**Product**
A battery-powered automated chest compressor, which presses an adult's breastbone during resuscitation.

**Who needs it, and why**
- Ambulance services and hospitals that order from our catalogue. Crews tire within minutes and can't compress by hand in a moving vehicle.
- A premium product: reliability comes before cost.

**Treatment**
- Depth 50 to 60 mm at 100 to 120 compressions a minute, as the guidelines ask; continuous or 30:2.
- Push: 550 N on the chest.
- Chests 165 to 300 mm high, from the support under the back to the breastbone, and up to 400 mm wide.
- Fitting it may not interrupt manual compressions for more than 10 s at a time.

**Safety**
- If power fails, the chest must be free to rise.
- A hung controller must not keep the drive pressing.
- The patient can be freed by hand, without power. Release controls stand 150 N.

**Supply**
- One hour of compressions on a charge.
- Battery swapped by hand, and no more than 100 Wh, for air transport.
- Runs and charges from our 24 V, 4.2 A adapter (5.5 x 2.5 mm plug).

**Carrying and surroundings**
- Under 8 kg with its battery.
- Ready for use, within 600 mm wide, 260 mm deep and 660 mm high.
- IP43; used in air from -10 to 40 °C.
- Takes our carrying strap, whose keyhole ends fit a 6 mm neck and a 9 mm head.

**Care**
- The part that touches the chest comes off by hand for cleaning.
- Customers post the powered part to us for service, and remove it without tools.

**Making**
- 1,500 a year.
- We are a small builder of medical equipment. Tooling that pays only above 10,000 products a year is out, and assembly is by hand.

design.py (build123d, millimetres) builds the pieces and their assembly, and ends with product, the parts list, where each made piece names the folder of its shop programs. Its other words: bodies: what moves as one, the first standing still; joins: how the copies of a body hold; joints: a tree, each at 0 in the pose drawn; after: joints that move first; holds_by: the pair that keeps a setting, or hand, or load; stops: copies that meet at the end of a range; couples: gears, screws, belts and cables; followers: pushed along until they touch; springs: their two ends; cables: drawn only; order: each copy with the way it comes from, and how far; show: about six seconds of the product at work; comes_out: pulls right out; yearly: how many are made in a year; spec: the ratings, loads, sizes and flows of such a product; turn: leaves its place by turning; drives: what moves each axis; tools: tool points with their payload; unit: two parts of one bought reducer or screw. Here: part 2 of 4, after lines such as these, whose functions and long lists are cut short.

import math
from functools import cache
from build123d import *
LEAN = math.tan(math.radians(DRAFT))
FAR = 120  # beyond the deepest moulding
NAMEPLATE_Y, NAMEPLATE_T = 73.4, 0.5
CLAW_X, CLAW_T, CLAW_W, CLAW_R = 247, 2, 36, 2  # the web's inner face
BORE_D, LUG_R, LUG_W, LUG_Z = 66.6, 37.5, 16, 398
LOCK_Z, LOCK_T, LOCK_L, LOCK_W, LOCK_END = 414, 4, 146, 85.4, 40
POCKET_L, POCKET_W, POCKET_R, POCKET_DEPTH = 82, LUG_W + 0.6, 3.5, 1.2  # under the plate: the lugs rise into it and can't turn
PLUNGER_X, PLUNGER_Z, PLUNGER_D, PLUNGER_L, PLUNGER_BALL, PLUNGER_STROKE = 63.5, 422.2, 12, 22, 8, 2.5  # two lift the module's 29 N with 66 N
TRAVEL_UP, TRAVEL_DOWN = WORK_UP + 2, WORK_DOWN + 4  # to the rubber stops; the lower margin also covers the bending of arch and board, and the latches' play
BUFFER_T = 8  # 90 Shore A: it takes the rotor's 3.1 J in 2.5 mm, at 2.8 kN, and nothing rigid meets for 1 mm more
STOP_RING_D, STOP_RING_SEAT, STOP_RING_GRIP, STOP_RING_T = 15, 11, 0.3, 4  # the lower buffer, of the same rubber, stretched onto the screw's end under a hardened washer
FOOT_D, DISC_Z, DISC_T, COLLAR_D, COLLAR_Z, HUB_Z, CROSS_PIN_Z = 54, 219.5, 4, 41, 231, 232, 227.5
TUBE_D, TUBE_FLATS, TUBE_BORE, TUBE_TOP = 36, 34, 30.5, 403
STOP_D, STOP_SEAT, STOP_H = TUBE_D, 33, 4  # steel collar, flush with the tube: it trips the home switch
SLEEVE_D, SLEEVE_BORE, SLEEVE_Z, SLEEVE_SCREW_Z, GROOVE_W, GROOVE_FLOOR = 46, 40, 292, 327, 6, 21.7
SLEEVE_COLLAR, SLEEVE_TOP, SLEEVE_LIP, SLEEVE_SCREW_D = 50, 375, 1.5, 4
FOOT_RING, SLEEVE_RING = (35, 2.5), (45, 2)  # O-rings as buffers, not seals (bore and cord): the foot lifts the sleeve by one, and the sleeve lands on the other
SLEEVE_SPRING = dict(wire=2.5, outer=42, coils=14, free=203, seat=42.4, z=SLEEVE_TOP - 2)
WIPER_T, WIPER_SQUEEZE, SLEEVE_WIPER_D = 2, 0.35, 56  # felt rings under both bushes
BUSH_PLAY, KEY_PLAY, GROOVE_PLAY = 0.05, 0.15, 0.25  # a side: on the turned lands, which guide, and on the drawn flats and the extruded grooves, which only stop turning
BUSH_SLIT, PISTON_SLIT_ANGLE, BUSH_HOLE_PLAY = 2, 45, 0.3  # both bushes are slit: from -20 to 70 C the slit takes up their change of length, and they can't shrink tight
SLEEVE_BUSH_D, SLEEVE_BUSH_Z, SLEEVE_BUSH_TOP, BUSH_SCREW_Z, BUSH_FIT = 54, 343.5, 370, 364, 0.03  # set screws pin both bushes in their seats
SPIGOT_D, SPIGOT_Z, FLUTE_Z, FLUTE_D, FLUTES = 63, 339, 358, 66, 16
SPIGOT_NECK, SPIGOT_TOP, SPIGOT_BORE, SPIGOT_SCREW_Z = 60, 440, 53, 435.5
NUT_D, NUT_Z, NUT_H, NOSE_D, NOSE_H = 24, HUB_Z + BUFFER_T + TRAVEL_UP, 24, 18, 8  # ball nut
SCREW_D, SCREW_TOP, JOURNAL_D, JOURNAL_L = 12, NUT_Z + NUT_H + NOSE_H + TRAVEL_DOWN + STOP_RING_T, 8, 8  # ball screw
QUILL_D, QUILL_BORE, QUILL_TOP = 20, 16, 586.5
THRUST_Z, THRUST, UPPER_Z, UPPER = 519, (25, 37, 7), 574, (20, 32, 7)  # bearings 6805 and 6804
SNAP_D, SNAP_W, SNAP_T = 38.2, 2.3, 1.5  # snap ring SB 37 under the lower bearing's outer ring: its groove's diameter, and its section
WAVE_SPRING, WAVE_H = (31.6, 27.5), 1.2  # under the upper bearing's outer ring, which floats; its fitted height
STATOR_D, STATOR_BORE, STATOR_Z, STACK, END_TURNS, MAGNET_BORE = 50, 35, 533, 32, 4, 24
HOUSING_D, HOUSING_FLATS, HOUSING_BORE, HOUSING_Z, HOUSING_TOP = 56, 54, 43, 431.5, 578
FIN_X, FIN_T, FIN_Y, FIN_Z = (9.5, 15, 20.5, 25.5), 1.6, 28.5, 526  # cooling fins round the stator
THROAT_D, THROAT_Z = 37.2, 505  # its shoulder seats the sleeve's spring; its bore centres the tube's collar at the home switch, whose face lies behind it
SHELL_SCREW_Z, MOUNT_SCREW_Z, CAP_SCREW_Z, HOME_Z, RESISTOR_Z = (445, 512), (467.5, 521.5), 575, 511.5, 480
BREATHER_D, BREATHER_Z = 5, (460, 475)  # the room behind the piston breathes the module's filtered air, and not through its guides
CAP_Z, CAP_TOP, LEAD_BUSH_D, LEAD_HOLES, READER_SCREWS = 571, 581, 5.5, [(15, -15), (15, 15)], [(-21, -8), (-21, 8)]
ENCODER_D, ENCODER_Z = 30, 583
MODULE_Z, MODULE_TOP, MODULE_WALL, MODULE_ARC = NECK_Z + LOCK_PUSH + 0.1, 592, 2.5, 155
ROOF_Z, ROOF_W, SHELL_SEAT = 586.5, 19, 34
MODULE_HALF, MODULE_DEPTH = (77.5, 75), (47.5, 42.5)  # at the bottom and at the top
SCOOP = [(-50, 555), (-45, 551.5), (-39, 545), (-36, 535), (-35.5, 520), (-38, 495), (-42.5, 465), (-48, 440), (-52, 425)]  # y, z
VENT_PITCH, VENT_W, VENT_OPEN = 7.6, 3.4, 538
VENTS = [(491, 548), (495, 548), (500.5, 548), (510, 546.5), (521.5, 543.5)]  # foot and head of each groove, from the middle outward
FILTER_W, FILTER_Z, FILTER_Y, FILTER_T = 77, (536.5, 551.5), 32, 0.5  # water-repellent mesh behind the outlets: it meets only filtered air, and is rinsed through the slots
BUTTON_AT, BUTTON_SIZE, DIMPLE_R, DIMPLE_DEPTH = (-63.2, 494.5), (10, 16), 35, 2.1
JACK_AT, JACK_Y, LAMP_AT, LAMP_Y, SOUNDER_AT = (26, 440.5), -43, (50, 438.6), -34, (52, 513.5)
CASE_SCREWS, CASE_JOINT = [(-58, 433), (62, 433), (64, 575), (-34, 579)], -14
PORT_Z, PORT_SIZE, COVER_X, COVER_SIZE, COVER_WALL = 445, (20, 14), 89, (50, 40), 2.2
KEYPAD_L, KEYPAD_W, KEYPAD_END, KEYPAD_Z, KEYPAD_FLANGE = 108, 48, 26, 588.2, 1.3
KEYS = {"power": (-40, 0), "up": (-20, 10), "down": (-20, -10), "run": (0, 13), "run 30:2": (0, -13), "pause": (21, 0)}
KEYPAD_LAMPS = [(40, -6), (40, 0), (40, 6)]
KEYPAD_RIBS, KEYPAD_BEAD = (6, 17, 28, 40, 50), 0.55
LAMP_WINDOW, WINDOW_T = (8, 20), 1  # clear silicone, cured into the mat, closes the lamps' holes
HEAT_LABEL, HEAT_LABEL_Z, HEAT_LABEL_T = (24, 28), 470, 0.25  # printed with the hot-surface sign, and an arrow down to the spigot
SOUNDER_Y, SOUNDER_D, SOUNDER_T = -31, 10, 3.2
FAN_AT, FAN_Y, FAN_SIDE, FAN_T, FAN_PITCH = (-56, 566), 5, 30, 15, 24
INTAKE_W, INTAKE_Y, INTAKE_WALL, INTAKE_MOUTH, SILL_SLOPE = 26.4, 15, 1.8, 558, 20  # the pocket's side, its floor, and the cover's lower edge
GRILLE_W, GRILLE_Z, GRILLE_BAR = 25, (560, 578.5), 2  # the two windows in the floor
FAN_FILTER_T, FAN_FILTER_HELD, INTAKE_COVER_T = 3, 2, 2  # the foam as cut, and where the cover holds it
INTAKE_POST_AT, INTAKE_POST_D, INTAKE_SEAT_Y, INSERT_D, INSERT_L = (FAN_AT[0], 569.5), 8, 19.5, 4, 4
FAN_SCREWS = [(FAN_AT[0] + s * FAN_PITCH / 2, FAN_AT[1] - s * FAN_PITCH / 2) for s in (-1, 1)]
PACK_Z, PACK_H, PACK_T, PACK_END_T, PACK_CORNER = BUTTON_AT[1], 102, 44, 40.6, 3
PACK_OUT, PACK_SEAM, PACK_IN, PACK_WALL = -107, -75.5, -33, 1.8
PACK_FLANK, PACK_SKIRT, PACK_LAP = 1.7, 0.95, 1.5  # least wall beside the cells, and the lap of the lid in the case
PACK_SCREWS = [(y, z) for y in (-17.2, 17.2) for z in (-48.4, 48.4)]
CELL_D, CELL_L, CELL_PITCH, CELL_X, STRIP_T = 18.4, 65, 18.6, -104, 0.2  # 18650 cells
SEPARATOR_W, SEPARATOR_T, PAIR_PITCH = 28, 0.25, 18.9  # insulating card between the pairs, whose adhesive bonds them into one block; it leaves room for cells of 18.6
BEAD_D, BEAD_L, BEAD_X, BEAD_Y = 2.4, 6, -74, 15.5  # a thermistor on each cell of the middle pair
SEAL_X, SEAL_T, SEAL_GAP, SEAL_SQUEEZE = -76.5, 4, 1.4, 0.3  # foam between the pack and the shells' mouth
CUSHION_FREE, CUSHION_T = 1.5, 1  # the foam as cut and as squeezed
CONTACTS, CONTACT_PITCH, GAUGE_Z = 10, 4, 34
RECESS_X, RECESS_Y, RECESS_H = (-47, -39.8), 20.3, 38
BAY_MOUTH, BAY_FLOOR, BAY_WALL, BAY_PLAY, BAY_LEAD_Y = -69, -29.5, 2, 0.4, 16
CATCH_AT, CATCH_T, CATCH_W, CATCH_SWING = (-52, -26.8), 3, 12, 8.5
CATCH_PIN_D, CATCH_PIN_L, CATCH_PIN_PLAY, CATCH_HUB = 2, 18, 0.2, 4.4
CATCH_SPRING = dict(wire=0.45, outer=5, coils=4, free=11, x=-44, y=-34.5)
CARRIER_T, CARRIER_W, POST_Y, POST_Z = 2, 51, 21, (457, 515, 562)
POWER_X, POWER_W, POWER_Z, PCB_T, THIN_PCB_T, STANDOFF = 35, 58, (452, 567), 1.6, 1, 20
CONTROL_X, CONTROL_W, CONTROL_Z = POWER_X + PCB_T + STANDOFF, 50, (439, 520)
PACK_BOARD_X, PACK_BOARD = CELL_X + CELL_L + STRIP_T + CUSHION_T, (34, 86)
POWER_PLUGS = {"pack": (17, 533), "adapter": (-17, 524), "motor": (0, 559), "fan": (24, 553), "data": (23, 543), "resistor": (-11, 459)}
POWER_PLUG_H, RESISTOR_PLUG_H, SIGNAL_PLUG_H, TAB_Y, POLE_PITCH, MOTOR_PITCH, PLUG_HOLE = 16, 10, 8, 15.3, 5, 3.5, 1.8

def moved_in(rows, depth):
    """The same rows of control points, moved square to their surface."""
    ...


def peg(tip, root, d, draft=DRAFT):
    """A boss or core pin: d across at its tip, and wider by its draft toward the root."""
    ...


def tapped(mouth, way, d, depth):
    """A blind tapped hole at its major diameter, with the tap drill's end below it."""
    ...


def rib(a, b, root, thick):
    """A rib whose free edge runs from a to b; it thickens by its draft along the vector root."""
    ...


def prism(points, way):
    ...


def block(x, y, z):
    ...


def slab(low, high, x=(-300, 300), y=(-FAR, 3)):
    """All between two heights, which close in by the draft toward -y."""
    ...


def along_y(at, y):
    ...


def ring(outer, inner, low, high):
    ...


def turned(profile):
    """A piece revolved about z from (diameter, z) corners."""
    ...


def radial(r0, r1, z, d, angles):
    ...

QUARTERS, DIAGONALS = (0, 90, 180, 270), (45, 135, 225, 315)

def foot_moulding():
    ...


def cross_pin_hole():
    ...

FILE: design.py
def make_piston_foot():
    with BuildPart() as foot:
        add(foot_moulding())
        add(cross_pin_hole(), mode=Mode.SUBTRACT)
    return foot.part


def tube_section(land=0.0, flat=0.0):
    with BuildSketch() as section:
        Circle(TUBE_D / 2 + land)
        Rectangle(TUBE_FLATS + 2 * flat, TUBE_FLATS + 2 * flat, rotation=45, mode=Mode.INTERSECT)
    return section.sketch


def sleeve_section(d, play=0.0):
    with BuildSketch() as section:
        Circle(d / 2)
        with PolarLocations(GROOVE_FLOOR + play + 5, 4, 45):
            RectangleRounded(10, GROOVE_W - 2 * play, 0.5, mode=Mode.SUBTRACT)
    return section.sketch


def spigot_section():
    with BuildSketch() as section:
        with PolarLocations(SPIGOT_D / 2, FLUTES):
            Rectangle(6, 6.5)
        Circle(FLUTE_D / 2, mode=Mode.INTERSECT)
        Circle(SPIGOT_D / 2 + 0.2)
        Rectangle(2 * LUG_R + 4, LUG_W)
        Circle(LUG_R, mode=Mode.INTERSECT)
    return section.sketch


def housing_section():
    with BuildSketch() as section:
        Circle(HOUSING_D / 2 + 0.3)
        Rectangle(HOUSING_FLATS, HOUSING_FLATS, mode=Mode.INTERSECT)
        with Locations([(s * x, 0) for x in FIN_X for s in (-1, 1)]):
            SlotOverall(2 * FIN_Y, FIN_T, rotation=90)
    return section.sketch


def profiled(section, outside, inside, holes):
    """A length of an extruded section, turned outside and inside, and drilled."""
    low, high = outside[0][1], outside[-1][1]
    with BuildPart() as piece:
        with BuildSketch(Plane.XY.offset(low)):
            add(section)
        extrude(amount=high - low)
        add(turned(outside + inside[::-1]), mode=Mode.INTERSECT)
        add(holes, mode=Mode.SUBTRACT)
    return piece.part


# Turned outlines, as (diameter, z) from the bottom up.
TUBE_Z, STOP_Z = DISC_Z + DISC_T, TUBE_TOP - STOP_H
TUBE_OUT = [(TUBE_D - 1, TUBE_Z), (TUBE_D, TUBE_Z + 0.5), (TUBE_D, STOP_Z), (STOP_SEAT, STOP_Z), (STOP_SEAT, TUBE_TOP - 0.3), (STOP_SEAT - 0.6, TUBE_TOP)]
TUBE_IN = [(TUBE_BORE, TUBE_Z), (TUBE_BORE, TUBE_TOP)]
COLLAR_FOOT = SLEEVE_BUSH_TOP + SLEEVE_RING[1]
SLEEVE_OUT = [(SLEEVE_D - 1.6, SLEEVE_Z), (SLEEVE_D, SLEEVE_Z + 0.8), (SLEEVE_D, COLLAR_FOOT), (SLEEVE_COLLAR, COLLAR_FOOT), (SLEEVE_COLLAR, SLEEVE_TOP - 0.5), (SLEEVE_COLLAR - 1, SLEEVE_TOP)]
SLEEVE_IN = [(TUBE_D + 1, SLEEVE_Z), (TUBE_D + 1, SLEEVE_Z + SLEEVE_LIP), (SLEEVE_BORE, SLEEVE_Z + SLEEVE_LIP), (SLEEVE_BORE, SLEEVE_SPRING["z"] - 0.3), (SLEEVE_BORE + 0.6, SLEEVE_SPRING["z"]),
             (SLEEVE_SPRING["seat"], SLEEVE_SPRING["z"]), (SLEEVE_SPRING["seat"], SLEEVE_TOP)]
SPIGOT_OUT = [(SPIGOT_D - 3, SPIGOT_Z), (SPIGOT_D, SPIGOT_Z + 1.5), (SPIGOT_D, FLUTE_Z), (FLUTE_D, FLUTE_Z + 1.5), (FLUTE_D, LUG_Z - 4.5), (2 * LUG_R, LUG_Z), (2 * LUG_R, LOCK_Z + POCKET_DEPTH),
              (FLUTE_D, LOCK_Z + POCKET_DEPTH), (FLUTE_D, MODULE_Z - 0.1), (SPIGOT_NECK, MODULE_Z - 0.1), (SPIGOT_NECK, SPIGOT_TOP - 0.5), (SPIGOT_NECK - 1, SPIGOT_TOP)]
SPIGOT_IN = [(SLEEVE_BUSH_D + 1, SPIGOT_Z), (SLEEVE_BUSH_D, SPIGOT_Z + 0.5), (SLEEVE_BUSH_D, SLEEVE_BUSH_TOP), (SPIGOT_BORE, SLEEVE_BUSH_TOP), (SPIGOT_BORE, HOUSING_Z - 0.5),
             (HOUSING_FLATS, HOUSING_Z - 0.5), (HOUSING_FLATS, SPIGOT_TOP - 0.3), (HOUSING_FLATS + 0.6, SPIGOT_TOP)]
THRUST_TOP, PLUG_D, SLIP = THRUST_Z + THRUST[2], HOUSING_FLATS - 0.06, 0.02  # the outer rings slide into H7 seats
FIN_D = 2 * math.ceil(math.hypot(FIN_X[-1], FIN_Y) + FIN_T / 2)  # over the fins
HOUSING_OUT = [(PLUG_D - 1, HOUSING_Z), (PLUG_D, HOUSING_Z + 0.5), (PLUG_D, SPIGOT_TOP), (HOUSING_D, SPIGOT_TOP), (HOUSING_D, FIN_Z), (FIN_D, FIN_Z), (FIN_D, HOUSING_TOP)]
HOUSING_IN = [(HOUSING_BORE + 2, HOUSING_Z), (HOUSING_BORE, HOUSING_Z + 1), (HOUSING_BORE, THROAT_Z), (THROAT_D + 1, THROAT_Z), (THROAT_D, THROAT_Z + 0.5), (THROAT_D, THRUST_Z),
              (THRUST[1] + SLIP, THRUST_Z + 0.5), (THRUST[1] + SLIP, THRUST_TOP), (THRUST[1] - 3, THRUST_TOP), (THRUST[1] - 3, STATOR_Z - 5), (STATOR_D - 2.4, STATOR_Z - 5),
              (STATOR_D - 2.4, STATOR_Z), (STATOR_D + 0.05, STATOR_Z), (STATOR_D + 0.05, HOUSING_TOP - 0.4), (STATOR_D + 0.85, HOUSING_TOP)]
BELL_Z, MAGNET_Z, CLIP_Z = NUT_Z + NUT_H, STATOR_Z - 2, UPPER_Z + UPPER[2]
QUILL_OUT = [(NUT_D - 1, BELL_Z), (NUT_D, BELL_Z + 0.5), (NUT_D, BELL_Z + 14), (QUILL_D, BELL_Z + 20), (QUILL_D, THRUST_Z - 8), (28.5, THRUST_Z - 3), (28.5, THRUST_Z), (THRUST[0] + 0.01, THRUST_Z),
             (THRUST[0] + 0.01, THRUST_TOP + 0.5), (THRUST[0] - 0.2, THRUST_TOP + 1), (THRUST[0] - 0.2, MAGNET_Z), (MAGNET_BORE - 0.03, MAGNET_Z), (MAGNET_BORE - 0.03, MAGNET_Z + STACK + 4),
             (MAGNET_BORE - 1, MAGNET_Z + STACK + 5), (MAGNET_BORE - 1, UPPER_Z), (UPPER[0] + 0.01, UPPER_Z), (UPPER[0] + 0.01, CLIP_Z + 1.3), (UPPER[0] - 0.04, CLIP_Z + 1.6),
             (UPPER[0] - 0.04, QUILL_TOP - 0.4), (UPPER[0] - 0.84, QUILL_TOP)]
QUILL_IN = [(NOSE_D, BELL_Z), (NOSE_D, BELL_Z + NOSE_H + 3), (QUILL_BORE, BELL_Z + NOSE_H + 3), (QUILL_BORE, QUILL_TOP)]
CAP_OUT = [(STATOR_D - 1, CAP_Z), (STATOR_D, CAP_Z + 0.5), (STATOR_D, HOUSING_TOP), (HOUSING_D, HOUSING_TOP), (HOUSING_D, CAP_TOP - 0.5), (HOUSING_D - 1, CAP_TOP)]
CAP_IN = [(UPPER[1] - 5, CAP_Z), (UPPER[1] - 5, UPPER_Z - WAVE_H), (UPPER[1] + SLIP, UPPER_Z - WAVE_H), (UPPER[1] + SLIP, CAP_TOP - 0.4), (UPPER[1] + 0.8, CAP_TOP)]
PISTON_BUSH_Z, SLEEVE_WIPER_Z = SLEEVE_Z + SLEEVE_LIP + WIPER_T, SLEEVE_BUSH_Z - WIPER_T
# Grooves, as the diameter of the floor, and the two flanks.
FOOT_RING_GROOVE, SLEEVE_RING_GROOVE = (FOOT_RING[0], COLLAR_Z, COLLAR_Z + FOOT_RING[1]), (SLEEVE_RING[0], SLEEVE_BUSH_TOP, COLLAR_FOOT)
WIPER_GROOVE, SNAP_GROOVE = (SLEEVE_WIPER_D, SLEEVE_WIPER_Z, SLEEVE_BUSH_Z), (SNAP_D, THRUST_Z - SNAP_T - 0.1, THRUST_Z)


def groove_outside(d, low, high):
    return ring(d + 10, d, low, high)


def groove_inside(d, low, high):
    return ring(d, 0, low, high)


def bush_outline(d, low, high):
    return [(d - 1, low), (d, low + 0.5), (d, high - 0.5), (d - 1, high)]


def make_piston_tube():
    return profiled(tube_section(0.5), TUBE_OUT, TUBE_IN, [cross_pin_hole(), groove_outside(*FOOT_RING_GROOVE)])


def make_tube_collar():
    return turned([(STOP_D, STOP_Z), *bush_outline(STOP_D, STOP_Z, TUBE_TOP)[2:], (STOP_SEAT + 0.05, TUBE_TOP), (STOP_SEAT + 0.05, STOP_Z)])


def make_sleeve():
    return profiled(sleeve_section(SLEEVE_COLLAR + 1), SLEEVE_OUT, SLEEVE_IN, [*radial(18, 30, SLEEVE_SCREW_Z, SLEEVE_SCREW_D, QUARTERS), groove_outside(*SLEEVE_RING_GROOVE)])


def make_sleeve_spring():
    return ring(SLEEVE_SPRING["outer"], SLEEVE_SPRING["outer"] - 2 * SLEEVE_SPRING["wire"], 0, THROAT_Z - SLEEVE_SPRING["z"])


def make_spigot():
    holes = radial(25, 40, BUSH_SCREW_Z, 5, (90, 270)) + radial(25, 40, SPIGOT_SCREW_Z, 4.2, QUARTERS)
    return profiled(spigot_section(), SPIGOT_OUT, SPIGOT_IN, [*holes, groove_inside(*WIPER_GROOVE)])


def make_motor_housing():
    holes = radial(19, 40, SPIGOT_SCREW_Z, 4, QUARTERS) + radial(20, 40, CAP_SCREW_Z, 3.2, QUARTERS) + radial(17, 40, HOME_Z, 5, [315]) + radial(19, 40, MOUNT_SCREW_Z[0], 3, (0, 180))
    holes += [hole for z in SHELL_SCREW_Z for hole in radial(17, 40, z, 3, (90, 270))] + radial(19, 40, RESISTOR_Z, 3, [270])
    holes += [hole for z in BREATHER_Z for hole in radial(17, 40, z, BREATHER_D, [90])]
    holes += [tapped((s * HOUSING_FLATS / 2, 0, MOUNT_SCREW_Z[1]), (-s, 0, 0), 3, 5) for s in (-1, 1)]
    return profiled(housing_section(), HOUSING_OUT, HOUSING_IN, [*holes, groove_inside(*SNAP_GROOVE)])


def guide_bush(outline, section, top, holes, slit_angle):
    with BuildPart() as bush:
        add(turned([(0, outline[0][1]), *outline, (0, outline[-1][1])]))
        with BuildSketch(Plane.XY.offset(outline[0][1])):
            add(section)
        extrude(amount=top - outline[0][1], mode=Mode.SUBTRACT)
        add(holes, mode=Mode.SUBTRACT)
        add(block((0, outline[1][0]), (-BUSH_SLIT / 2, BUSH_SLIT / 2), (outline[0][1], outline[-1][1])).rotate(Axis.Z, slit_angle), mode=Mode.SUBTRACT)
    return bush.part


# The piston's bush lines the whole sleeve. With the pad at its lowest the two bushes leave it 1.7 mm of sway, and 1 mm on an average chest; beyond that they take the side load off the screw.
PISTON_BUSH_OUT = bush_outline(SLEEVE_BORE - BUSH_FIT, PISTON_BUSH_Z, SLEEVE_SPRING["z"])
WELL_D = TUBE_D + 2 * BUSH_PLAY
STOP_WELL = [(WELL_D + 1, PISTON_BUSH_OUT[-1][1]), (WELL_D, PISTON_BUSH_OUT[-1][1] - 1), (WELL_D, STOP_Z - TRAVEL_DOWN - STOP_RING_T)]  # round, so that it guides the collar too, which never meets its floor
SLEEVE_BUSH_OUT = bush_outline(SLEEVE_BUSH_D - BUSH_FIT, SLEEVE_BUSH_Z, SLEEVE_BUSH_TOP)


def make_piston_bush():
    well = turned([(0, STOP_WELL[0][1]), *STOP_WELL, (0, STOP_WELL[-1][1])])
    holes = radial(15, 30, SLEEVE_SCREW_Z, SLEEVE_SCREW_D + BUSH_HOLE_PLAY, QUARTERS)
    return guide_bush(PISTON_BUSH_OUT, tube_section(BUSH_PLAY, KEY_PLAY), STOP_WELL[-1][1], [well, *holes], PISTON_SLIT_ANGLE)


def make_sleeve_bush():
    return guide_bush(SLEEVE_BUSH_OUT, sleeve_section(SLEEVE_D + 2 * BUSH_PLAY, GROOVE_PLAY), SLEEVE_BUSH_TOP, radial(20, 30, BUSH_SCREW_Z, 5 + BUSH_HOLE_PLAY, (90, 270)), 0)


def make_wiper():
    with BuildPart() as wiper:
        with BuildSketch():
            Circle(SLEEVE_BORE / 2)
            add(tube_section(-WIPER_SQUEEZE, -WIPER_SQUEEZE), mode=Mode.SUBTRACT)
        extrude(amount=WIPER_T)
    return wiper.part


def make_sleeve_wiper():
    with BuildPart() as wiper:
        with BuildSketch():
            Circle(SLEEVE_WIPER_D / 2)
            add(sleeve_section(SLEEVE_D - 2 * WIPER_SQUEEZE, -WIPER_SQUEEZE), mode=Mode.SUBTRACT)
        extrude(amount=WIPER_T)
    return wiper.part


def make_buffer():
    return ring(NUT_D, SCREW_D + 1, 0, BUFFER_T)


def make_stop_ring():
    return ring(STOP_RING_D, STOP_RING_SEAT - STOP_RING_GRIP, 0, STOP_RING_T)


def make_rotor_shaft():
    with BuildPart() as shaft:
        add(turned(QUILL_OUT + QUILL_IN[::-1]))
        add(ring(UPPER[0] + 2, 19, CLIP_Z, CLIP_Z + 1.3), mode=Mode.SUBTRACT)  # groove for circlip DIN 471 20 x 1.2
        add(radial(8, 15, BELL_Z + NOSE_H / 2, 3, [0]), mode=Mode.SUBTRACT)
    return shaft.part


def make_motor_cap():
    with BuildPart() as cap:
        add(turned(CAP_OUT + CAP_IN[::-1]))
        add([tapped((STATOR_D / 2, 0, CAP_SCREW_Z), (-1, 0, 0), 3, 5).rotate(Axis.Z, a) for a in QUARTERS], mode=Mode.SUBTRACT)
        add([tapped((x, y, CAP_TOP), (0, 0, -1), 2, 4) for x, y in READER_SCREWS], mode=Mode.SUBTRACT)
        with Locations([(x, y, CAP_TOP) for x, y in LEAD_HOLES]):
            Hole(LEAD_BUSH_D / 2)
    return cap.part


# ---------------------------------------------------------------- module
def module_size(z):
    """Half the width and half the depth at that height."""
    t = (z - MODULE_Z) / (MODULE_TOP - MODULE_Z)
    return [a + (b - a) * t for a, b in (MODULE_HALF, MODULE_DEPTH)]


@cache
def scoop(depth=0.0):
    """The hollow round the vent, or that hollow made deeper."""
    line = moved_in([[Vector(x, y, z) for y, z in SCOOP] for x in (-70, 70)], -depth)[0]
    back = [Vector(-70, -70, p.Z) for p in (line[-1], line[0])]
    return Solid.extrude(Face(Wire([Edge.make_spline(line), *Wire.make_polygon([line[-1], *back, line[0]], close=False).edges()])), (140, 0, 0))


def dimple(depth=0.0):
    x, z = BUTTON_AT
    out = Vector(x, -math.sqrt(MODULE_ARC**2 - x**2), 0) / MODULE_ARC
    centre = Vector(0, MODULE_ARC - module_size(z)[1], z) + out * (MODULE_ARC + DIMPLE_R - DIMPLE_DEPTH)
    return Solid.make_sphere(DIMPLE_R + depth, Plane(centre))


def module_plan(z, inset, corner_r):
    half, depth = (v - inset for v in module_size(z))
    corner = half - 0.5, MODULE_ARC - inset - depth - math.sqrt((MODULE_ARC - inset) ** 2 - (half - 0.5) ** 2)
    with BuildSketch() as plan:
        with BuildLine():
            ThreePointArc((-corner[0], corner[1]), (0, -depth), corner)
            Polyline(corner, (half + 0.05, 3), (-half - 0.05, 3), (-corner[0], corner[1]))
        make_face()
        fillet(plan.vertices().group_by(Axis.Y)[0], corner_r)
    return plan.sketch


@cache
def module_body(inset=0.0):
    """The front half of the module, solid, running 3 past the seam; or the room within a wall of inset."""
    eave = ROOF_Z - 0.75 * inset
    with BuildPart() as body:
        for z, narrower in ((MODULE_Z - 2, 0), (eave, 0), (MODULE_TOP + 0.5 - 0.75 * inset, ROOF_W)):
            with BuildSketch(Plane.XY.offset(z)):
                add(module_plan(z, inset + narrower, 9 - inset - narrower / 8))
        loft(ruled=True)
        add(slab(MODULE_Z + inset, MODULE_TOP - inset, y=(-FAR, 5)), mode=Mode.INTERSECT)
        fillet(body.edges().filter_by(lambda e: e.center().Y < 2 and all(abs(v.Z - eave) < 0.01 for v in e.vertices())), 8 - inset)
        if inset < 2:
            fillet(body.faces().sort_by(Axis.Z)[0].edges().filter_by(lambda e: e.center().Y < 2), 3.2 - inset)
        add([scoop(1.2 * inset), dimple(inset)], mode=Mode.SUBTRACT)
    return body.part


def keypad_outline(grow=0.0):
    x, y, end = KEYPAD_L / 2 + grow, KEYPAD_W / 2 + grow, KEYPAD_END / 2 + 0.7 * grow
    with BuildSketch() as outline:
        with BuildLine():
            for s in (-1, 1):
                ThreePointArc((1.5 - x, s * end), (0, s * y), (x - 1.5, s * end))
                ThreePointArc((s * (x - 1.5), -end), (s * x, 0), (s * (x - 1.5), end))
        make_face()
        fillet(outline.vertices(), 4 + grow)
    return outline.sketch


def keypad_column(grow, low, high):
    return Solid.extrude(keypad_outline(grow).face().moved(Location((0, 0, low))), (0, 0, high - low))


def pack_section(grow=0.0):
    """Across the pack, as (y, z) from its middle."""
    y, end, z = PACK_T / 2 + grow, PACK_END_T / 2 + grow, PACK_H / 2 + grow
    with BuildSketch() as section:
        with BuildLine():
            for s in (-1, 1):
                ThreePointArc((s * end, -z), (s * y, 0), (s * end, z))
                Line((-end, s * z), (end, s * z))
        make_face()
        fillet(section.vertices(), PACK_CORNER + grow)
    return section.sketch


def along_pack(section, x0, x1, grow=0.0):
    """A solid through that section of the pack, which narrows by the draft away from the pack's seam."""
    with BuildPart() as solid:
        for x in (x0, x1):
            with BuildSketch(Plane((x, 0, PACK_Z), (0, 1, 0), (1, 0, 0))):
                add(section(grow - abs(x - PACK_SEAM) * LEAN))
        loft(ruled=True)
    return solid.part


def window_x(x, y, z, size, radius):
    """An opening through an end wall, across the seam, with draft toward -y."""
    with BuildSketch(Plane((x[0], 0, z), (0, 1, 0), (1, 0, 0))) as opening:
        Polygon((y, size / 2 - abs(y) * LEAN), (y, abs(y) * LEAN - size / 2), (4, -size / 2 - 4 * LEAN), (4, size / 2 + 4 * LEAN), align=None)
        fillet(opening.vertices().group_by(Axis.X)[0], radius)
    return Solid.extrude(opening.sketch.face(), (x[1] - x[0], 0, 0))


def module_notches():
    """Openings across the seam: spigot, keypad, battery and service port."""
    slot = keypad_column(2, KEYPAD_Z - 1, MODULE_TOP) & slab(KEYPAD_Z - 0.27, KEYPAD_Z + THIN_PCB_T + KEYPAD_FLANGE + 0.27, y=(-FAR, 5))
    mouth = along_pack(pack_section, -82, -66, SEAL_GAP + 0.15) & slab(PACK_Z - PACK_H / 2 - SEAL_GAP - 0.1, PACK_Z + PACK_H / 2 + SEAL_GAP + 0.1, y=(-FAR, 5))
    return [ring(SPIGOT_NECK + 0.3, 0, MODULE_Z - 2, MODULE_Z + 5), slot, keypad_column(0, KEYPAD_Z + 1, MODULE_TOP + 2), keypad_column(-1.5, KEYPAD_Z - 5, KEYPAD_Z + 1), mouth,
            window_x((70, 82), -PORT_SIZE[0] / 2, PORT_Z, PORT_SIZE[1] + 0.2, 3)]


def wall_slot(x, low, high, width, inner=-31):
    """An upright slot through a shell, wider by its draft outside."""
    rings = [(Plane((x, y, (low + high) / 2), (1, 0, 0), (0, -1, 0)) * slot_face(width + g, high - low + g)).outer_wire() for y, g in ((inner, 0), (inner - 18, 0.4))]
    return Solid.make_loft(rings, ruled=True)


def vent_slots():
    """The grooves of the vent, and their open heads."""
    grooves, heads = [], []
    for k, (foot, head) in enumerate(VENTS):
        for x in (-(k + 0.5) * VENT_PITCH, (k + 0.5) * VENT_PITCH):
            grooves.append(wall_slot(x, foot, head, VENT_W))
            heads.append(wall_slot(x, VENT_OPEN + 0.3, head - 0.3, VENT_W - 0.6))
    return [*(Part() + grooves & scoop(1.4)).solids(), *heads]


def slot_face(width, height):
    with BuildSketch() as slot:
        SlotOverall(height, width, rotation=90)
    return slot.sketch.face()


def button_column(gap, y0, y1):
    """The oval of a battery button, with draft toward y1."""
    with BuildPart() as oval:
        for y, less in ((y0, 0), (y1, abs(y1 - y0) * LEAN)):
            with BuildSketch(Plane((BUTTON_AT[0], y, BUTTON_AT[1]), (1, 0, 0), (0, -1, 0))):
                Ellipse(BUTTON_SIZE[0] / 2 + gap - less, BUTTON_SIZE[1] / 2 + gap - less)
        loft(ruled=True)
    return oval.part


def intake_column(*sections):
    """A column along -y round the fan's axis, through (y, side, drop of the lower edge, corner radius)."""
    with BuildPart() as column:
        for y, side, drop, radius in sections:
            with BuildSketch(Plane(along_y((FAN_AT[0], FAN_AT[1] - drop / 2), -y), (1, 0, 0), (0, -1, 0))):
                RectangleRounded(side, side + drop, radius)
        loft(ruled=True)
    return column.part


def intake_sections(grow, *depths):
    """The pocket widens by its draft, and its sill falls outward."""
    return [(y, INTAKE_W + 2 * grow + 2 * (y - INTAKE_Y) * LEAN, max(y - INTAKE_Y + 0.2 * grow, 0) * math.tan(math.radians(SILL_SLOPE)), 1.5 + 0.6 * grow) for y in depths]


def intake_holes():
    """The pocket round its post, the post's bore for the insert, and the windows in the floor."""
    top = -INTAKE_Y - FAN_FILTER_HELD
    pocket = intake_column(*intake_sections(0, INTAKE_Y, 45)) - peg(along_y(INTAKE_POST_AT, top), along_y(INTAKE_POST_AT, 1 - INTAKE_Y), INTAKE_POST_D, 0)
    with BuildPart() as windows:
        with BuildSketch(Plane.XZ.offset(INTAKE_Y - INTAKE_WALL - 0.1)):
            with Locations((FAN_AT[0], sum(GRILLE_Z) / 2)):
                RectangleRounded(GRILLE_W, GRILLE_Z[1] - GRILLE_Z[0], 1)
                Rectangle(GRILLE_BAR, FAN_SIDE, mode=Mode.SUBTRACT)
            with Locations(INTAKE_POST_AT, FAN_SCREWS[0]):
                Circle(INTAKE_POST_D / 2 + 0.2, mode=Mode.SUBTRACT)
        extrude(amount=INTAKE_WALL + 1)
    return [pocket, *windows.solids(), peg(along_y(INTAKE_POST_AT, top + INSERT_L + 2.2), along_y(INTAKE_POST_AT, top - 1), INSERT_D, 0)]


def intake_duct():
    """The pocket's walls run on behind its floor, as a duct that carries the fan."""
    floor, side = INTAKE_Y - INTAKE_WALL, INTAKE_W + 0.2
    walls = intake_column(*intake_sections(INTAKE_WALL, FAN_Y, INTAKE_Y - 0.2 * INTAKE_WALL, 45)) - intake_column((FAN_Y - 1, side + 2 * (floor + 1 - FAN_Y) * LEAN, 0, 1.5), (floor, side, 0, 1.5))
    bosses = [peg(along_y(at, -FAN_Y), along_y(at, -floor - 1), 6.2) for at in FAN_SCREWS] + [peg(along_y(INTAKE_POST_AT, 4 - floor), along_y(INTAKE_POST_AT, -floor - 1), INTAKE_POST_D)]
    return walls + bosses - [peg(along_y(at, -floor), along_y(at, 1 - FAN_Y), 2.3, 0.5) for at in FAN_SCREWS]


def shell_holes(front):
    """What is sunk or pierced from outside. The rear shell is drawn facing front, and mirrored afterwards."""
    holes = [*vent_slots(), button_column(0.8, -40, -20)]
    for z in SHELL_SCREW_Z:
        holes += [peg((0, -SHELL_SEAT, z), (0, -60, z), 6.2, 1), peg((0, -HOUSING_FLATS / 2 + 0.1, z), (0, -SHELL_SEAT - 1, z), 3.3)]
    if front:
        x, z = JACK_AT
        holes += [peg((x, JACK_Y, z), (x, -60, z), 16.6, 3), peg((x, JACK_Y + 2.6, z), (x, -60, z), 12.2, 0) & block((x - 7, x + 7), (-60, 0), (z - 5.6, z + 5.6)),
                  peg(along_y(LAMP_AT, LAMP_Y + 0.1), along_y(LAMP_AT, -60), 3.02, 0.5), peg(along_y(SOUNDER_AT, SOUNDER_Y + 0.1), along_y(SOUNDER_AT, -60), 2.4, 0.5)]
    else:
        holes += intake_holes()
        for at in CASE_SCREWS:
            holes += [peg(along_y(at, -CASE_JOINT - 2.5), along_y(at, -60), 5.9), peg(along_y(at, -CASE_JOINT + 0.1), along_y(at, -CASE_JOINT - 3), 3.2, 0)]
    return holes


def filter_frame(x, y, z):
    """The rib round a vent, between two x and two z; its edge at y carries a filter."""
    line = [(x[i], -y, z[j]) for i, j in ((0, 0), (1, 0), (1, 1), (0, 1), (0, 0))]
    return [rib(a, b, (0, -30, 0), 1.5) for a, b in zip(line, line[1:])]

def shell_fittings(front):
    """Bosses, ribs and frames on the inner face."""
    seat = (CATCH_SPRING["x"], PACK_Z)
    fittings = filter_frame((1 - FILTER_W / 2, FILTER_W / 2 - 1), FILTER_Y, (FILTER_Z[0] + 1, FILTER_Z[1] - 1))
    fittings += [peg((0, -HOUSING_FLATS / 2, z), (0, -60, z), 9.4, 1) for z in SHELL_SCREW_Z]
    fittings += [rib((s * x, -0.5, KEYPAD_Z - 1.8), (s * x, -0.5, MODULE_TOP), (0, -50, 0), 1.1) for x in KEYPAD_RIBS for s in (-1, 1)]  # carry the keypad
    fittings += [peg(along_y(seat, CATCH_SPRING["y"]), along_y(seat, -60), CATCH_SPRING["outer"] + 1),
                 peg(along_y(seat, CATCH_SPRING["y"] + 2.33), along_y(seat, CATCH_SPRING["y"] - 0.5), 2, 20)]  # a cone finds the spring's free end
    if front:
        fittings += [peg(along_y(JACK_AT, JACK_Y + 2.5), along_y(JACK_AT, -60), 20), peg(along_y(LAMP_AT, LAMP_Y), along_y(LAMP_AT, -60), 6)]
        fittings += [peg(along_y(SOUNDER_AT, SOUNDER_Y), along_y(SOUNDER_AT, -60), SOUNDER_D)]
        fittings += [peg(along_y(at, CASE_JOINT), along_y(at, -60), 6) - peg(along_y(at, -42), along_y(at, CASE_JOINT + 1), 1.9, 0.5) for at in CASE_SCREWS]
    else:
        fittings += [intake_duct()]
    return fittings


def tunnels():
    return [peg(along_y(at, -CASE_JOINT), along_y(at, -60), 8.6) for at in CASE_SCREWS]


@cache
def shell_outside(front):
    """A shell before it is hollowed: the front has a tongue along the seam, and the rear its screw tunnels."""
    with BuildPart() as solid:
        add(module_body() & block((-99, 99), (-FAR, 0), (400, 600)))
        if front:
            add(module_body(1.35) & block((-99, 99), (-1, 2), (400, 600)))
        else:
            add([tunnel & block((-99, 99), (-1, 20), (400, 600)) for tunnel in tunnels()])
    return solid.part


@cache
def shell_room(front):
    with BuildPart() as room:
        add(module_body(MODULE_WALL))
        add(shell_fittings(front), mode=Mode.SUBTRACT)
        if not front:
            add(module_body(1.2) & block((-99, 99), (-2.2, 3), (400, 600)))  # rebate for the tongue
            add(tunnels(), mode=Mode.SUBTRACT)
    return room.part


def module_shell(front):
    with BuildPart() as shell:
        add(shell_outside(front))
        for cut in (shell_room(front), module_notches(), shell_holes(front)):
            add(cut, mode=Mode.SUBTRACT)
        if not front:
            mirror(about=Plane.XZ, mode=Mode.REPLACE)
    return shell.part


def make_front_shell():
    return module_shell(True)


def make_rear_shell():
    return module_shell(False)


def make_filter():
    with BuildPart() as mesh:
        with BuildSketch():
            RectangleRounded(FILTER_W, FILTER_Z[1] - FILTER_Z[0], 2)
        extrude(amount=FILTER_T)
    return mesh.part


def intake_outline(grow):
    """The pocket above its mouth, from the post's axis."""
    top = FAN_AT[1] + INTAKE_W / 2 + grow
    with BuildSketch() as outline:
        with Locations((0, (top + INTAKE_MOUTH) / 2 - INTAKE_POST_AT[1])):
            RectangleRounded(INTAKE_W + 2 * grow, top - INTAKE_MOUTH, 1.5 + grow)
    return outline.sketch


def make_fan_filter():
    with BuildPart() as foam:
        with BuildSketch():
            add(intake_outline(0))
            Circle((INTAKE_POST_D - 0.3) / 2, mode=Mode.SUBTRACT)  # it grips the post while the cover is off
        extrude(amount=FAN_FILTER_T)
    return foam.part


@cache
def make_intake_cover():
    """Flush with the rear shell. Its boss seats on the post, and its rib holds the foam on the bar between the windows."""
    (x, z), foot = INTAKE_POST_AT, -INTAKE_Y - FAN_FILTER_HELD
    with BuildPart() as cover:
        with BuildSketch(Plane((x, -INTAKE_Y, z), (1, 0, 0), (0, -1, 0))):
            add(intake_outline(-0.05))
        extrude(amount=30)
        add(module_body(INTAKE_COVER_T), mode=Mode.SUBTRACT)
        add([peg((x, foot, z), (x, -45, z), 9.4, 1), rib((x, foot, GRILLE_Z[0] - 0.5), (x, foot, GRILLE_Z[1] - 0.5), (0, -25, 0), 1.1)])
        add(module_body(), mode=Mode.INTERSECT)
        add([peg((x, -INTAKE_SEAT_Y, z), (x, -60, z), 6.2, 1), peg((x, foot + 1, z), (x, -INTAKE_SEAT_Y - 1, z), 3.3, 0)], mode=Mode.SUBTRACT)
        mirror(about=Plane.XZ, mode=Mode.REPLACE)
    return cover.part


def make_heat_label():
    """It lies on the shell, in the hollow below the vent."""
    with BuildPart() as label:
        with BuildSketch(Plane((0, -30, HEAT_LABEL_Z), (1, 0, 0), (0, -1, 0))):
            RectangleRounded(*HEAT_LABEL, 2)
        extrude(amount=30)
        add(scoop(), mode=Mode.INTERSECT)
        add(scoop(-HEAT_LABEL_T), mode=Mode.SUBTRACT)
    return label.part


def make_mouth_seal():
    with BuildPart() as seal:
        with BuildSketch():
            add(pack_section(SEAL_GAP + SEAL_SQUEEZE))
            add(pack_section(-SEAL_SQUEEZE), mode=Mode.SUBTRACT)
        extrude(amount=SEAL_T)
    return seal.part


WINDOW_SEAT = (*KEYPAD_LAMPS[1], MODULE_TOP - 0.2 - WINDOW_T)


def make_keypad_mat():
    floor = KEYPAD_Z + THIN_PCB_T
    with BuildPart() as mat:
        add([keypad_column(1.8, floor, floor + KEYPAD_FLANGE), keypad_column(-0.15, floor, MODULE_TOP - 0.2)])
        add(keypad_column(1.8, floor, floor + KEYPAD_FLANGE + KEYPAD_BEAD) - keypad_column(1, floor, MODULE_TOP))  # sealing bead: the shells squeeze it 15 to 29%
        with BuildSketch(Plane.XY.offset(MODULE_TOP - 0.2)):
            with Locations(*KEYS.values()):
                Ellipse(7.5, 6)
        extrude(amount=1.2)
        fillet(mat.edges().group_by(Axis.Z)[-1], 0.8)
        add([peg((x, y, floor + 1.8), (x, y, floor - 1), 9.5, 5) for x, y in KEYS.values()], mode=Mode.SUBTRACT)  # over the switches
        add([peg((x, y, MODULE_TOP), (x, y, floor - 1), 3, 5) for x, y in KEYPAD_LAMPS], mode=Mode.SUBTRACT)
        add(Pos(WINDOW_SEAT) * make_lamp_window(), mode=Mode.SUBTRACT)
    return mat.part


def make_lamp_window():
    with BuildPart() as pane:
        with BuildSketch():
            RectangleRounded(*LAMP_WINDOW, 2)
        extrude(amount=WINDOW_T)
    return pane.part


def cover_plug(grow, x0, x1):
    with BuildPart() as plug:
        with BuildSketch(Plane((x0, 0, PORT_Z), (0, 1, 0), (1, 0, 0))):
            RectangleRounded(PORT_SIZE[0] + 2 * grow, PORT_SIZE[1] + 2 * grow, 3 + grow)
        extrude(amount=x1 - x0)
    return plug.part


def cover_cap(inset=0.0):
    wall = module_size(PORT_Z)[0]
    with BuildPart() as cap:
        for x, less in ((wall - 6, inset), (COVER_X - inset, inset + 1.5)):
            with BuildSketch(Plane((x, 0, MODULE_Z + 1 + COVER_SIZE[1] / 2), (0, 1, 0), (1, 0, 0))):
                RectangleRounded(COVER_SIZE[0] - 2 * less, COVER_SIZE[1] - less - inset, 6 - inset)
        loft(ruled=True)
        fillet(cap.faces().sort_by(Axis.X)[-1].edges(), 4 - inset)
    return cap.part


def make_port_cover():
    wall = module_size(PORT_Z)[0]
    with BuildPart() as cover:
        add(cover_cap())
        add([cover_cap(COVER_WALL), module_body(-0.1), module_body(-0.1).mirror(Plane.XZ)], mode=Mode.SUBTRACT)
        add([cover_plug(0.4, wall - 4, COVER_X - 1), cover_plug(1, wall - 4.4, wall - MODULE_WALL - 0.4)])  # squeezed 12 to 15% in the opening, with a barb behind it
        add(cover_plug(-COVER_WALL, wall - 5, COVER_X - COVER_WALL), mode=Mode.SUBTRACT)
    return cover.part


# ---------------------------------------------------------------- battery
def cell_section(grow=0.0, boss=3.3):
    """The room for the cells, with the corners left for the screws."""
    with BuildSketch() as section:
        RectangleRounded(2 * CELL_PITCH + 1.1 + 2 * grow, PACK_H - 4.5 + 2 * grow, 4.5)
        add(pack_section(grow - PACK_FLANK), mode=Mode.INTERSECT)
        with Locations([(y + math.copysign(5, y), z + math.copysign(5, z)) for y, z in PACK_SCREWS]):
            RectangleRounded(10 + 2 * (boss - grow), 10 + 2 * (boss - grow), boss - grow, mode=Mode.SUBTRACT)
    return section.sketch


def cell_stops(x0, x1):
    """Ribs that hold the row of cells endwise; they thicken from x0 to x1."""
    return [rib((x0, s * CELL_PITCH / 2, PACK_Z + k * (2 * PAIR_PITCH + CELL_D / 2 + 0.4)), (x0, s * CELL_PITCH / 2, PACK_Z + k * (PACK_H / 2 - 1.5)), (x1 - x0, 0, 0), 1.1) for s in (-1, 1) for k in (-1, 1)]


@cache
def make_pack_case():
    with BuildPart() as case:
        add(along_pack(pack_section, PACK_OUT, PACK_SEAM))
        fillet(case.faces().sort_by(Axis.X)[0].edges(), 2)
        add(along_pack(lambda grow: cell_section(grow, 2.2), PACK_OUT + PACK_WALL, PACK_SEAM), mode=Mode.SUBTRACT)
        add(along_pack(pack_section, PACK_SEAM - PACK_LAP, PACK_SEAM, -PACK_SKIRT), mode=Mode.SUBTRACT)  # rebate for the lid
        add(cell_stops(PACK_SEAM - PACK_LAP - 1, PACK_OUT + 1))
        add([peg((PACK_SEAM - 18, y, PACK_Z + z), (PACK_SEAM + 1, y, PACK_Z + z), 1.5, 0.5) for y, z in PACK_SCREWS], mode=Mode.SUBTRACT)
    return case.part


def lid_room():
    end = PACK_IN - PACK_WALL
    posts = [peg((PACK_BOARD_X + THIN_PCB_T, y, PACK_Z + z), (PACK_IN, y, PACK_Z + z), 2.4) for y in (-14.5, 14.5) for z in (-40, 0, 40)]
    return along_pack(cell_section, PACK_SEAM, end) - posts


def lid_recesses():
    """Where the catches take hold; the wall that they pull on is square to their pivots."""
    (x0, x1), low = RECESS_X, PACK_Z - RECESS_H / 2
    return [prism([(x0, s * RECESS_Y, low), (x1, s * RECESS_Y, low), (x1 + 1.8, s * (RECESS_Y + 4), low), (x0 - 2, s * (RECESS_Y + 4), low)], (0, 0, RECESS_H)) for s in (-1, 1)]


def screw_notch(grow):
    with BuildSketch() as notches:
        with Locations([(y + math.copysign(5, y), z + math.copysign(5, z)) for y, z in PACK_SCREWS]):
            RectangleRounded(14.6 - 2 * grow, 14.6 - 2 * grow, 2.3 - grow)
    return notches.sketch


@cache
def make_pack_lid():
    with BuildPart() as lid:
        add(along_pack(pack_section, PACK_SEAM, PACK_IN))
        fillet(lid.faces().sort_by(Axis.X)[-1].edges(), 1.5)
        add(lid_room(), mode=Mode.SUBTRACT)
        with BuildSketch(Plane((PACK_SEAM, 0, PACK_Z), (0, 1, 0), (1, 0, 0))):  # tongue
            add(pack_section(-PACK_SKIRT - 0.05))
            add(cell_section(), mode=Mode.SUBTRACT)
        extrude(amount=-PACK_LAP)
        for k in range(len(PACK_SCREWS)):
            add(along_pack(lambda grow: screw_notch(grow).faces()[k], PACK_SEAM + 3, PACK_IN + 1), mode=Mode.SUBTRACT)
        add([peg((PACK_SEAM - PACK_LAP - 1, y, PACK_Z + z), (PACK_SEAM + 4, y, PACK_Z + z), 2.4, 0) for y, z in PACK_SCREWS], mode=Mode.SUBTRACT)
        add(lid_recesses(), mode=Mode.SUBTRACT)
        with BuildSketch(Plane((PACK_IN, 0, PACK_Z), (0, 1, 0), (1, 0, 0))):
            RectangleRounded(8.4, CONTACTS * CONTACT_PITCH + 2.4, 0.5)
            with Locations((0, GAUGE_Z)):
                RectangleRounded(20, 9, 2)
        extrude(amount=-PACK_WALL, mode=Mode.SUBTRACT)
        with BuildSketch(Plane((PACK_IN, 0, PACK_Z + GAUGE_Z), (0, 1, 0), (1, 0, 0))):
            RectangleRounded(27.4, 16.4, 2.2)
        extrude(amount=-0.5, mode=Mode.SUBTRACT)
    return lid.part


def make_gauge_film():
    with BuildPart() as film:
        with BuildSketch():
            RectangleRounded(27, 16, 2)
        extrude(amount=NAMEPLATE_T)
    return film.part


def make_cell_cushion():
    with BuildPart() as cushion:
        with BuildSketch():
            RectangleRounded(PACK_BOARD[0] - 9, PACK_BOARD[1], 3)
        extrude(amount=CUSHION_FREE)
    return cushion.part


def make_cell_separator():
    with BuildPart() as card:
        with BuildSketch():
            RectangleRounded(CELL_L - 1, SEPARATOR_W, 2)
        extrude(amount=SEPARATOR_T)
    return card.part


def bay_windows():
    px = CATCH_AT[0]
    return [block((x0, x1), (-30, 30), (PACK_Z - half, PACK_Z + half)) for x0, x1, half in ((BAY_MOUTH - 1, px - 3.5, BUTTON_SIZE[1] / 2 + 0.6), (px + 6, RECESS_X[1] + 3, CATCH_W / 2 + 0.4))]


def bay_room():
    return along_pack(pack_section, BAY_MOUTH, BAY_FLOOR, BAY_PLAY)


def bay_floor_holes():
    screws = [peg((BAY_FLOOR, 0, z), (-20, 0, z), 3.3, 0) for z in MOUNT_SCREW_Z]
    return [*screws, block((BAY_FLOOR, -20), (BAY_LEAD_Y - 3.3, BAY_LEAD_Y + 3.3), (PACK_Z - 8.3, PACK_Z + 8.3))]


@cache
def bay_outside():
    px, py = CATCH_AT
    with BuildPart() as bay:
        add(along_pack(pack_section, BAY_MOUTH, -HOUSING_FLATS / 2, BAY_PLAY + BAY_WALL))
        fillet(bay.faces().sort_by(Axis.X)[-1].edges(), 2)
        add([rib((px - 3.2, s * (py - 2.8), z), (px + 3.2, s * (py - 2.8), z), (0, 6 * s, 0), 2.9)  # eyes for the catches' pins
             for s in (-1, 1) for z in (PACK_Z - CATCH_W / 2 - 1.8, PACK_Z + CATCH_W / 2 + 1.8)])
    return bay.part


def catch_pivot(d, side=1):
    (x, y), half = CATCH_AT, CATCH_PIN_L / 2 + 1
    return peg((x, side * y, PACK_Z - half), (x, side * y, PACK_Z + half), d, 0)


def make_battery_bay():
    with BuildPart() as bay:
        add(bay_outside())
        add([bay_room(), *bay_windows(), *bay_floor_holes(), *[catch_pivot(CATCH_PIN_D, s) for s in (-1, 1)]], mode=Mode.SUBTRACT)
    return bay.part


@cache
def catch_moulding():
    (px, py), tip, inner, outer = CATCH_AT, RECESS_X[1] - 0.15, CATCH_AT[1] + CATCH_T / 2, CATCH_AT[1] - CATCH_T / 2
    seat = (CATCH_SPRING["x"], PACK_Z)
    with BuildPart() as catch:
        add(button_column(0, inner, -40))
        add(dimple(-1.5), mode=Mode.SUBTRACT)
        fillet(catch.faces().filter_by(GeomType.SPHERE).edges(), 1.2)
        add(block((BUTTON_AT[0] + 3.8, tip + 6), (outer, inner), (PACK_Z - CATCH_W / 2, PACK_Z + CATCH_W / 2)))
        add(button_column(-2, inner + 1, -40) - dimple(0.7), mode=Mode.SUBTRACT)
        add(peg((px, py, PACK_Z - CATCH_W / 2), (px, py, PACK_Z + CATCH_W / 2), CATCH_HUB, 0))
        hook = [(tip - 4, inner), (tip - 4, -22.6), (tip - 0.9, -RECESS_Y - 0.35), (tip + 0.1, -RECESS_Y - 0.35), (tip + 0.9, -22.3), (tip + 0.9, inner)]
        add(prism([(x, y, PACK_Z - CATCH_W / 2 + 1) for x, y in hook], (0, 0, CATCH_W - 2)) & slab(PACK_Z - 5.3, PACK_Z + 5.3).mirror(Plane.XZ.offset(14)))
        add(block((tip + 4, tip + 6), (inner - 1, -24.15), (PACK_Z - 4, PACK_Z + 4)))  # rests on the bay
        add(peg(along_y(seat, outer - 2.45), along_y(seat, outer + 1), 3.75, 5))  # its root grips the spring's end coil
    return catch.part


def make_battery_catch():
    with BuildPart() as catch:
        add(catch_moulding())
        add(catch_pivot(CATCH_PIN_D + CATCH_PIN_PLAY), mode=Mode.SUBTRACT)
    return catch.part


def make_catch_spring():
    return ring(CATCH_SPRING["outer"], CATCH_SPRING["outer"] - 2 * CATCH_SPRING["wire"], 0, CATCH_AT[1] - CATCH_T / 2 - CATCH_SPRING["y"])


# ---------------------------------------------------------------- boards (local x and y are the module's y and z)
POSTS = [(y, z) for z in POST_Z for y in (-POST_Y, POST_Y)]


def plate(width, span, thick, holes):
    with BuildPart() as sheet:
        with BuildSketch():
            with Locations((0, sum(span) / 2)):
                RectangleRounded(width, span[1] - span[0], 2)
            for at, d in holes:
                with Locations(at):
                    Circle(d / 2, mode=Mode.SUBTRACT)
        extrude(amount=thick)
    return sheet.part


def make_board_carrier():
    return plate(CARRIER_W, POWER_Z, CARRIER_T, [(at, 4.2) for at in POSTS] + [((0, z), 3.4) for z in MOUNT_SCREW_Z])


def make_power_board():
    offsets = {"pack": (-POLE_PITCH / 2, POLE_PITCH / 2), "adapter": (-POLE_PITCH / 2, POLE_PITCH / 2), "motor": (-MOTOR_PITCH, 0, MOTOR_PITCH)}
    pins = [((POWER_PLUGS[name][0] + dy, POWER_PLUGS[name][1]), PLUG_HOLE) for name, row in offsets.items() for dy in row]
    return plate(POWER_W, POWER_Z, PCB_T, [(at, 3.2) for at in POSTS] + pins)


def make_control_board():
    return plate(CONTROL_W, CONTROL_Z, PCB_T, [(at, 3.2) for at in POSTS[:4]])


def make_pack_board():
    return plate(PACK_BOARD[0], (-PACK_BOARD[1] / 2, PACK_BOARD[1] / 2), THIN_PCB_T, [])


def make_keypad_board():
    with BuildPart() as board:
        add(keypad_column(1.8, 0, THIN_PCB_T))
    return board.part


# ---------------------------------------------------------------- bought parts
def shank(d, length):
    return [(0, -length), (0.77 * d, -length), (d, 0.12 * d - length), (d, 0)]


def with_socket(body, across, top, depth):
    with BuildPart() as screw:
        add(body)
        with BuildSketch(Plane.XY.offset(top)):
            RegularPolygon(across / 2, 6, major_radius=False)
        extrude(amount=-depth, mode=Mode.SUBTRACT)
    return screw.part


def domed(profile, head, high, side, top):
    """A screw's body: the shank's corners, then a head that is straight for side and curves in to a flat of top."""
    with BuildPart() as body:
        with BuildSketch(Plane.XZ):
            with BuildLine():
                Polyline([(top / 2, high), (0, high), *[(d / 2, z) for d, z in profile], (head / 2, 0), (head / 2, side)])
                RadiusArc((head / 2, side), (top / 2, high), -0.5 * head)
            make_face()
        revolve(axis=Axis.Z)
    return body.part


def button_screw(d, length):
    return with_socket(domed(shank(d, length), 1.9 * d, 0.55 * d, 0.08 * d, 0.78 * d), {3: 2, 4: 2.5, 5: 3}[d], 0.55 * d, 0.33 * d)


def set_screw(d, length):
    return with_socket(turned([*shank(d, length), (0, 0)]), d / 2, 0, 0.39 * length)


def pan_screw(d, length, pointed=True):
    head, high = {2: (4, 1.6), 2.2: (4.2, 1.83), 2.9: (5.5, 2.41), 3.5: (6.6, 2.9)}[d]
    with BuildPart() as screw:
        add(domed([(0, -length), (0.2 * d, -length), (d, 0.8 * d - length), (d, 0)] if pointed else shank(d, length), head, high, 0.55 * high, 0.62 * head))
        with BuildSketch(Plane.XY.offset(high)):
            Rectangle(0.52 * head, 0.12 * head)
            Rectangle(0.12 * head, 0.52 * head)
        extrude(amount=-0.6 * high, mode=Mode.SUBTRACT)
    return screw.part


def dowel(d, length):
    return turned([(0, 0), (0.8 * d, 0), (d, 0.1 * d), (d, length - 0.1 * d), (0.8 * d, length), (0, length)])


def make_rivet():
    with BuildPart() as rivet:
        add(domed([(0, -CLAW_T / 2), (3, -CLAW_T / 2), (3, 0)], 5.3, 1.8, 0.05, 0.6))
        mirror(about=Plane.XY.offset(-CLAW_T / 2))
    return rivet.part


def make_spring_pin(d, length, wall):
    bore, tip, chamfer, slot = d - 2 * wall, d - wall, wall - 0.05, 0.06 * d
    with BuildPart() as pin:
        add(turned([(bore, -length), (tip, -length), (d, chamfer - length), (d, -chamfer), (tip, 0), (bore, 0)]))
        add(block((-slot, slot), (-d, 0), (-length, 0)), mode=Mode.SUBTRACT)
    return pin.part


def make_circlip():
    with BuildPart() as clip:
        with BuildSketch():
            with Locations((0, 0.5)):
                Circle(11.6)
            with Locations((-3.8, -10), (3.8, -10)):
                Rectangle(4, 7)
            Circle(13.5, mode=Mode.INTERSECT)
            Circle(9.5, mode=Mode.SUBTRACT)
            Rectangle(3.6, 15, align=(Align.CENTER, Align.MAX), mode=Mode.SUBTRACT)
            with Locations((-3.8, -10.8), (3.8, -10.8)):
                Circle(1, mode=Mode.SUBTRACT)
        extrude(amount=1.2)
    return clip.part


def make_snap_ring():
    with BuildPart() as clip:
        with BuildSketch():
            Circle(SNAP_D / 2)
            Circle(SNAP_D / 2 - SNAP_W, mode=Mode.SUBTRACT)
            Rectangle(8, SNAP_D, align=(Align.CENTER, Align.MAX), mode=Mode.SUBTRACT)
        extrude(amount=SNAP_T)
    return clip.part


def o_ring(bore, cord):
    with BuildPart() as torus:
        Torus((bore + cord) / 2, cord / 2)
    return torus.part


def inner_ring(size):
    return ring(size[0] + 3.8, size[0], 0, size[2])


def outer_ring(size):
    return ring(size[1], size[0] + 4.4, 0, size[2])


def make_hex_standoff():
    with BuildPart() as standoff:
        with BuildSketch():
            RegularPolygon(2.75, 6, major_radius=False)
        extrude(amount=STANDOFF)
        add(turned([*shank(3, 6), (0, 0)]))
        add(ring(3, 0, STANDOFF - 6, STANDOFF), mode=Mode.SUBTRACT)
    return standoff.part


def make_plunger_body():
    d, end, bore = PLUNGER_D, -PLUNGER_L, PLUNGER_BALL + 0.1
    with BuildPart() as body:
        add(turned([(0, end), (d - 2, end), (d, end + 1), (d, -1), (d - 2, 0), (7.8, 0), (7.8, -0.5), (bore, -0.5), (bore, 0.6 * end), (0, 0.6 * end)]))
        add(block((-d, d), (-1, 1), (end, end + 2.5)), mode=Mode.SUBTRACT)
    return body.part


def make_plunger_ball():
    with BuildPart() as ball:
        with Locations((0, 0, -PLUNGER_BALL / 2)):
            Sphere(PLUNGER_BALL / 2)
    return ball.part


def make_wave_spring():
    return ring(*WAVE_SPRING, 0, WAVE_H)


def make_brake_resistor():
    with BuildPart() as resistor:
        with BuildSketch():
            with Locations((0, -5)):
                Rectangle(10.4, 16)
            Circle(1.6, mode=Mode.SUBTRACT)
        extrude(amount=3)
        add([block((x - 0.4, x + 0.4), (-18, -13), (1.7, 2.3)) for x in (-2.5, 2.5)])
    return resistor.part


def make_cell_thermistor():
    with BuildPart() as bead:
        add(ring(BEAD_D, 0, 0, BEAD_L))
        fillet(bead.edges().group_by(Axis.Z)[0], 1)
    return bead.part


def make_ball_screw():
    with BuildPart() as screw:
        add(turned([(0, HUB_Z - JOURNAL_L), (JOURNAL_D - 1, HUB_Z - JOURNAL_L), (JOURNAL_D, HUB_Z - JOURNAL_L + 0.5), (JOURNAL_D, HUB_Z), (SCREW_D, HUB_Z), (SCREW_D, SCREW_TOP - STOP_RING_T),
                    (STOP_RING_SEAT, SCREW_TOP - STOP_RING_T), (STOP_RING_SEAT, SCREW_TOP), (0, SCREW_TOP)]))
        add([cross_pin_hole(), tapped((0, 0, SCREW_TOP), (0, 0, -1), 5, 12)], mode=Mode.SUBTRACT)
    return screw.part


def make_ball_nut():
    with BuildPart() as nut:
        add(turned([(SCREW_D + 0.1, NUT_Z), (NUT_D - 1, NUT_Z), (NUT_D, NUT_Z + 0.5), (NUT_D, BELL_Z), (NOSE_D, BELL_Z), (NOSE_D, BELL_Z + NOSE_H - 0.6), (NOSE_D - 1.2, BELL_Z + NOSE_H),
                    (SCREW_D + 0.1, BELL_Z + NOSE_H)]))
        add([block((-15, 15), y, (NUT_Z + 3, NUT_Z + 11)) for y in ((-15, -11), (11, 15))], mode=Mode.SUBTRACT)  # spanner flats
    return nut.part


def make_stator():
    with BuildPart() as stack:
        with BuildSketch():
            Circle(STATOR_D / 2)
            Circle(STATOR_BORE / 2, mode=Mode.SUBTRACT)
            with PolarLocations(STATOR_BORE / 2, 18):
                Rectangle(2.4, 1.2, mode=Mode.SUBTRACT)
        extrude(amount=STACK)
    return stack.part


def make_end_turns():
    with BuildPart() as coils:
        add(turned([(37.6, 0), (46.8, 0), (46.8, END_TURNS - 1.2), (44.4, END_TURNS), (40, END_TURNS), (37.6, END_TURNS - 1.2)]))
        with Locations((0, 0, END_TURNS)):
            with PolarLocations(21, 18):
                Box(7, 0.8, 1.5 * END_TURNS, mode=Mode.SUBTRACT)
    return coils.part


def make_hall_board():
    with BuildPart() as board:
        add(ring(46, 35.8, 0, 1.2) & block((-30, 30), (-30, 0), (0, 2)))
        add([block((-1.4, 1.4), (-18.7, -17.7), (0.2 - END_TURNS, 0.5)).rotate(Axis.Z, 12 * k) for k in (-1, 0, 1)])
    return board.part


def make_magnet_rotor():
    with BuildPart() as rotor:
        with BuildSketch():
            Circle(STATOR_BORE / 2 - 0.6)
            Circle(MAGNET_BORE / 2, mode=Mode.SUBTRACT)
            with PolarLocations(STATOR_BORE / 2 - 0.6, 20):
                Rectangle(4.4, 0.5, mode=Mode.SUBTRACT)
        extrude(amount=STACK + 4)
    return rotor.part


def make_encoder_ring():
    return ring(ENCODER_D, UPPER[0], ENCODER_Z, QUILL_TOP)
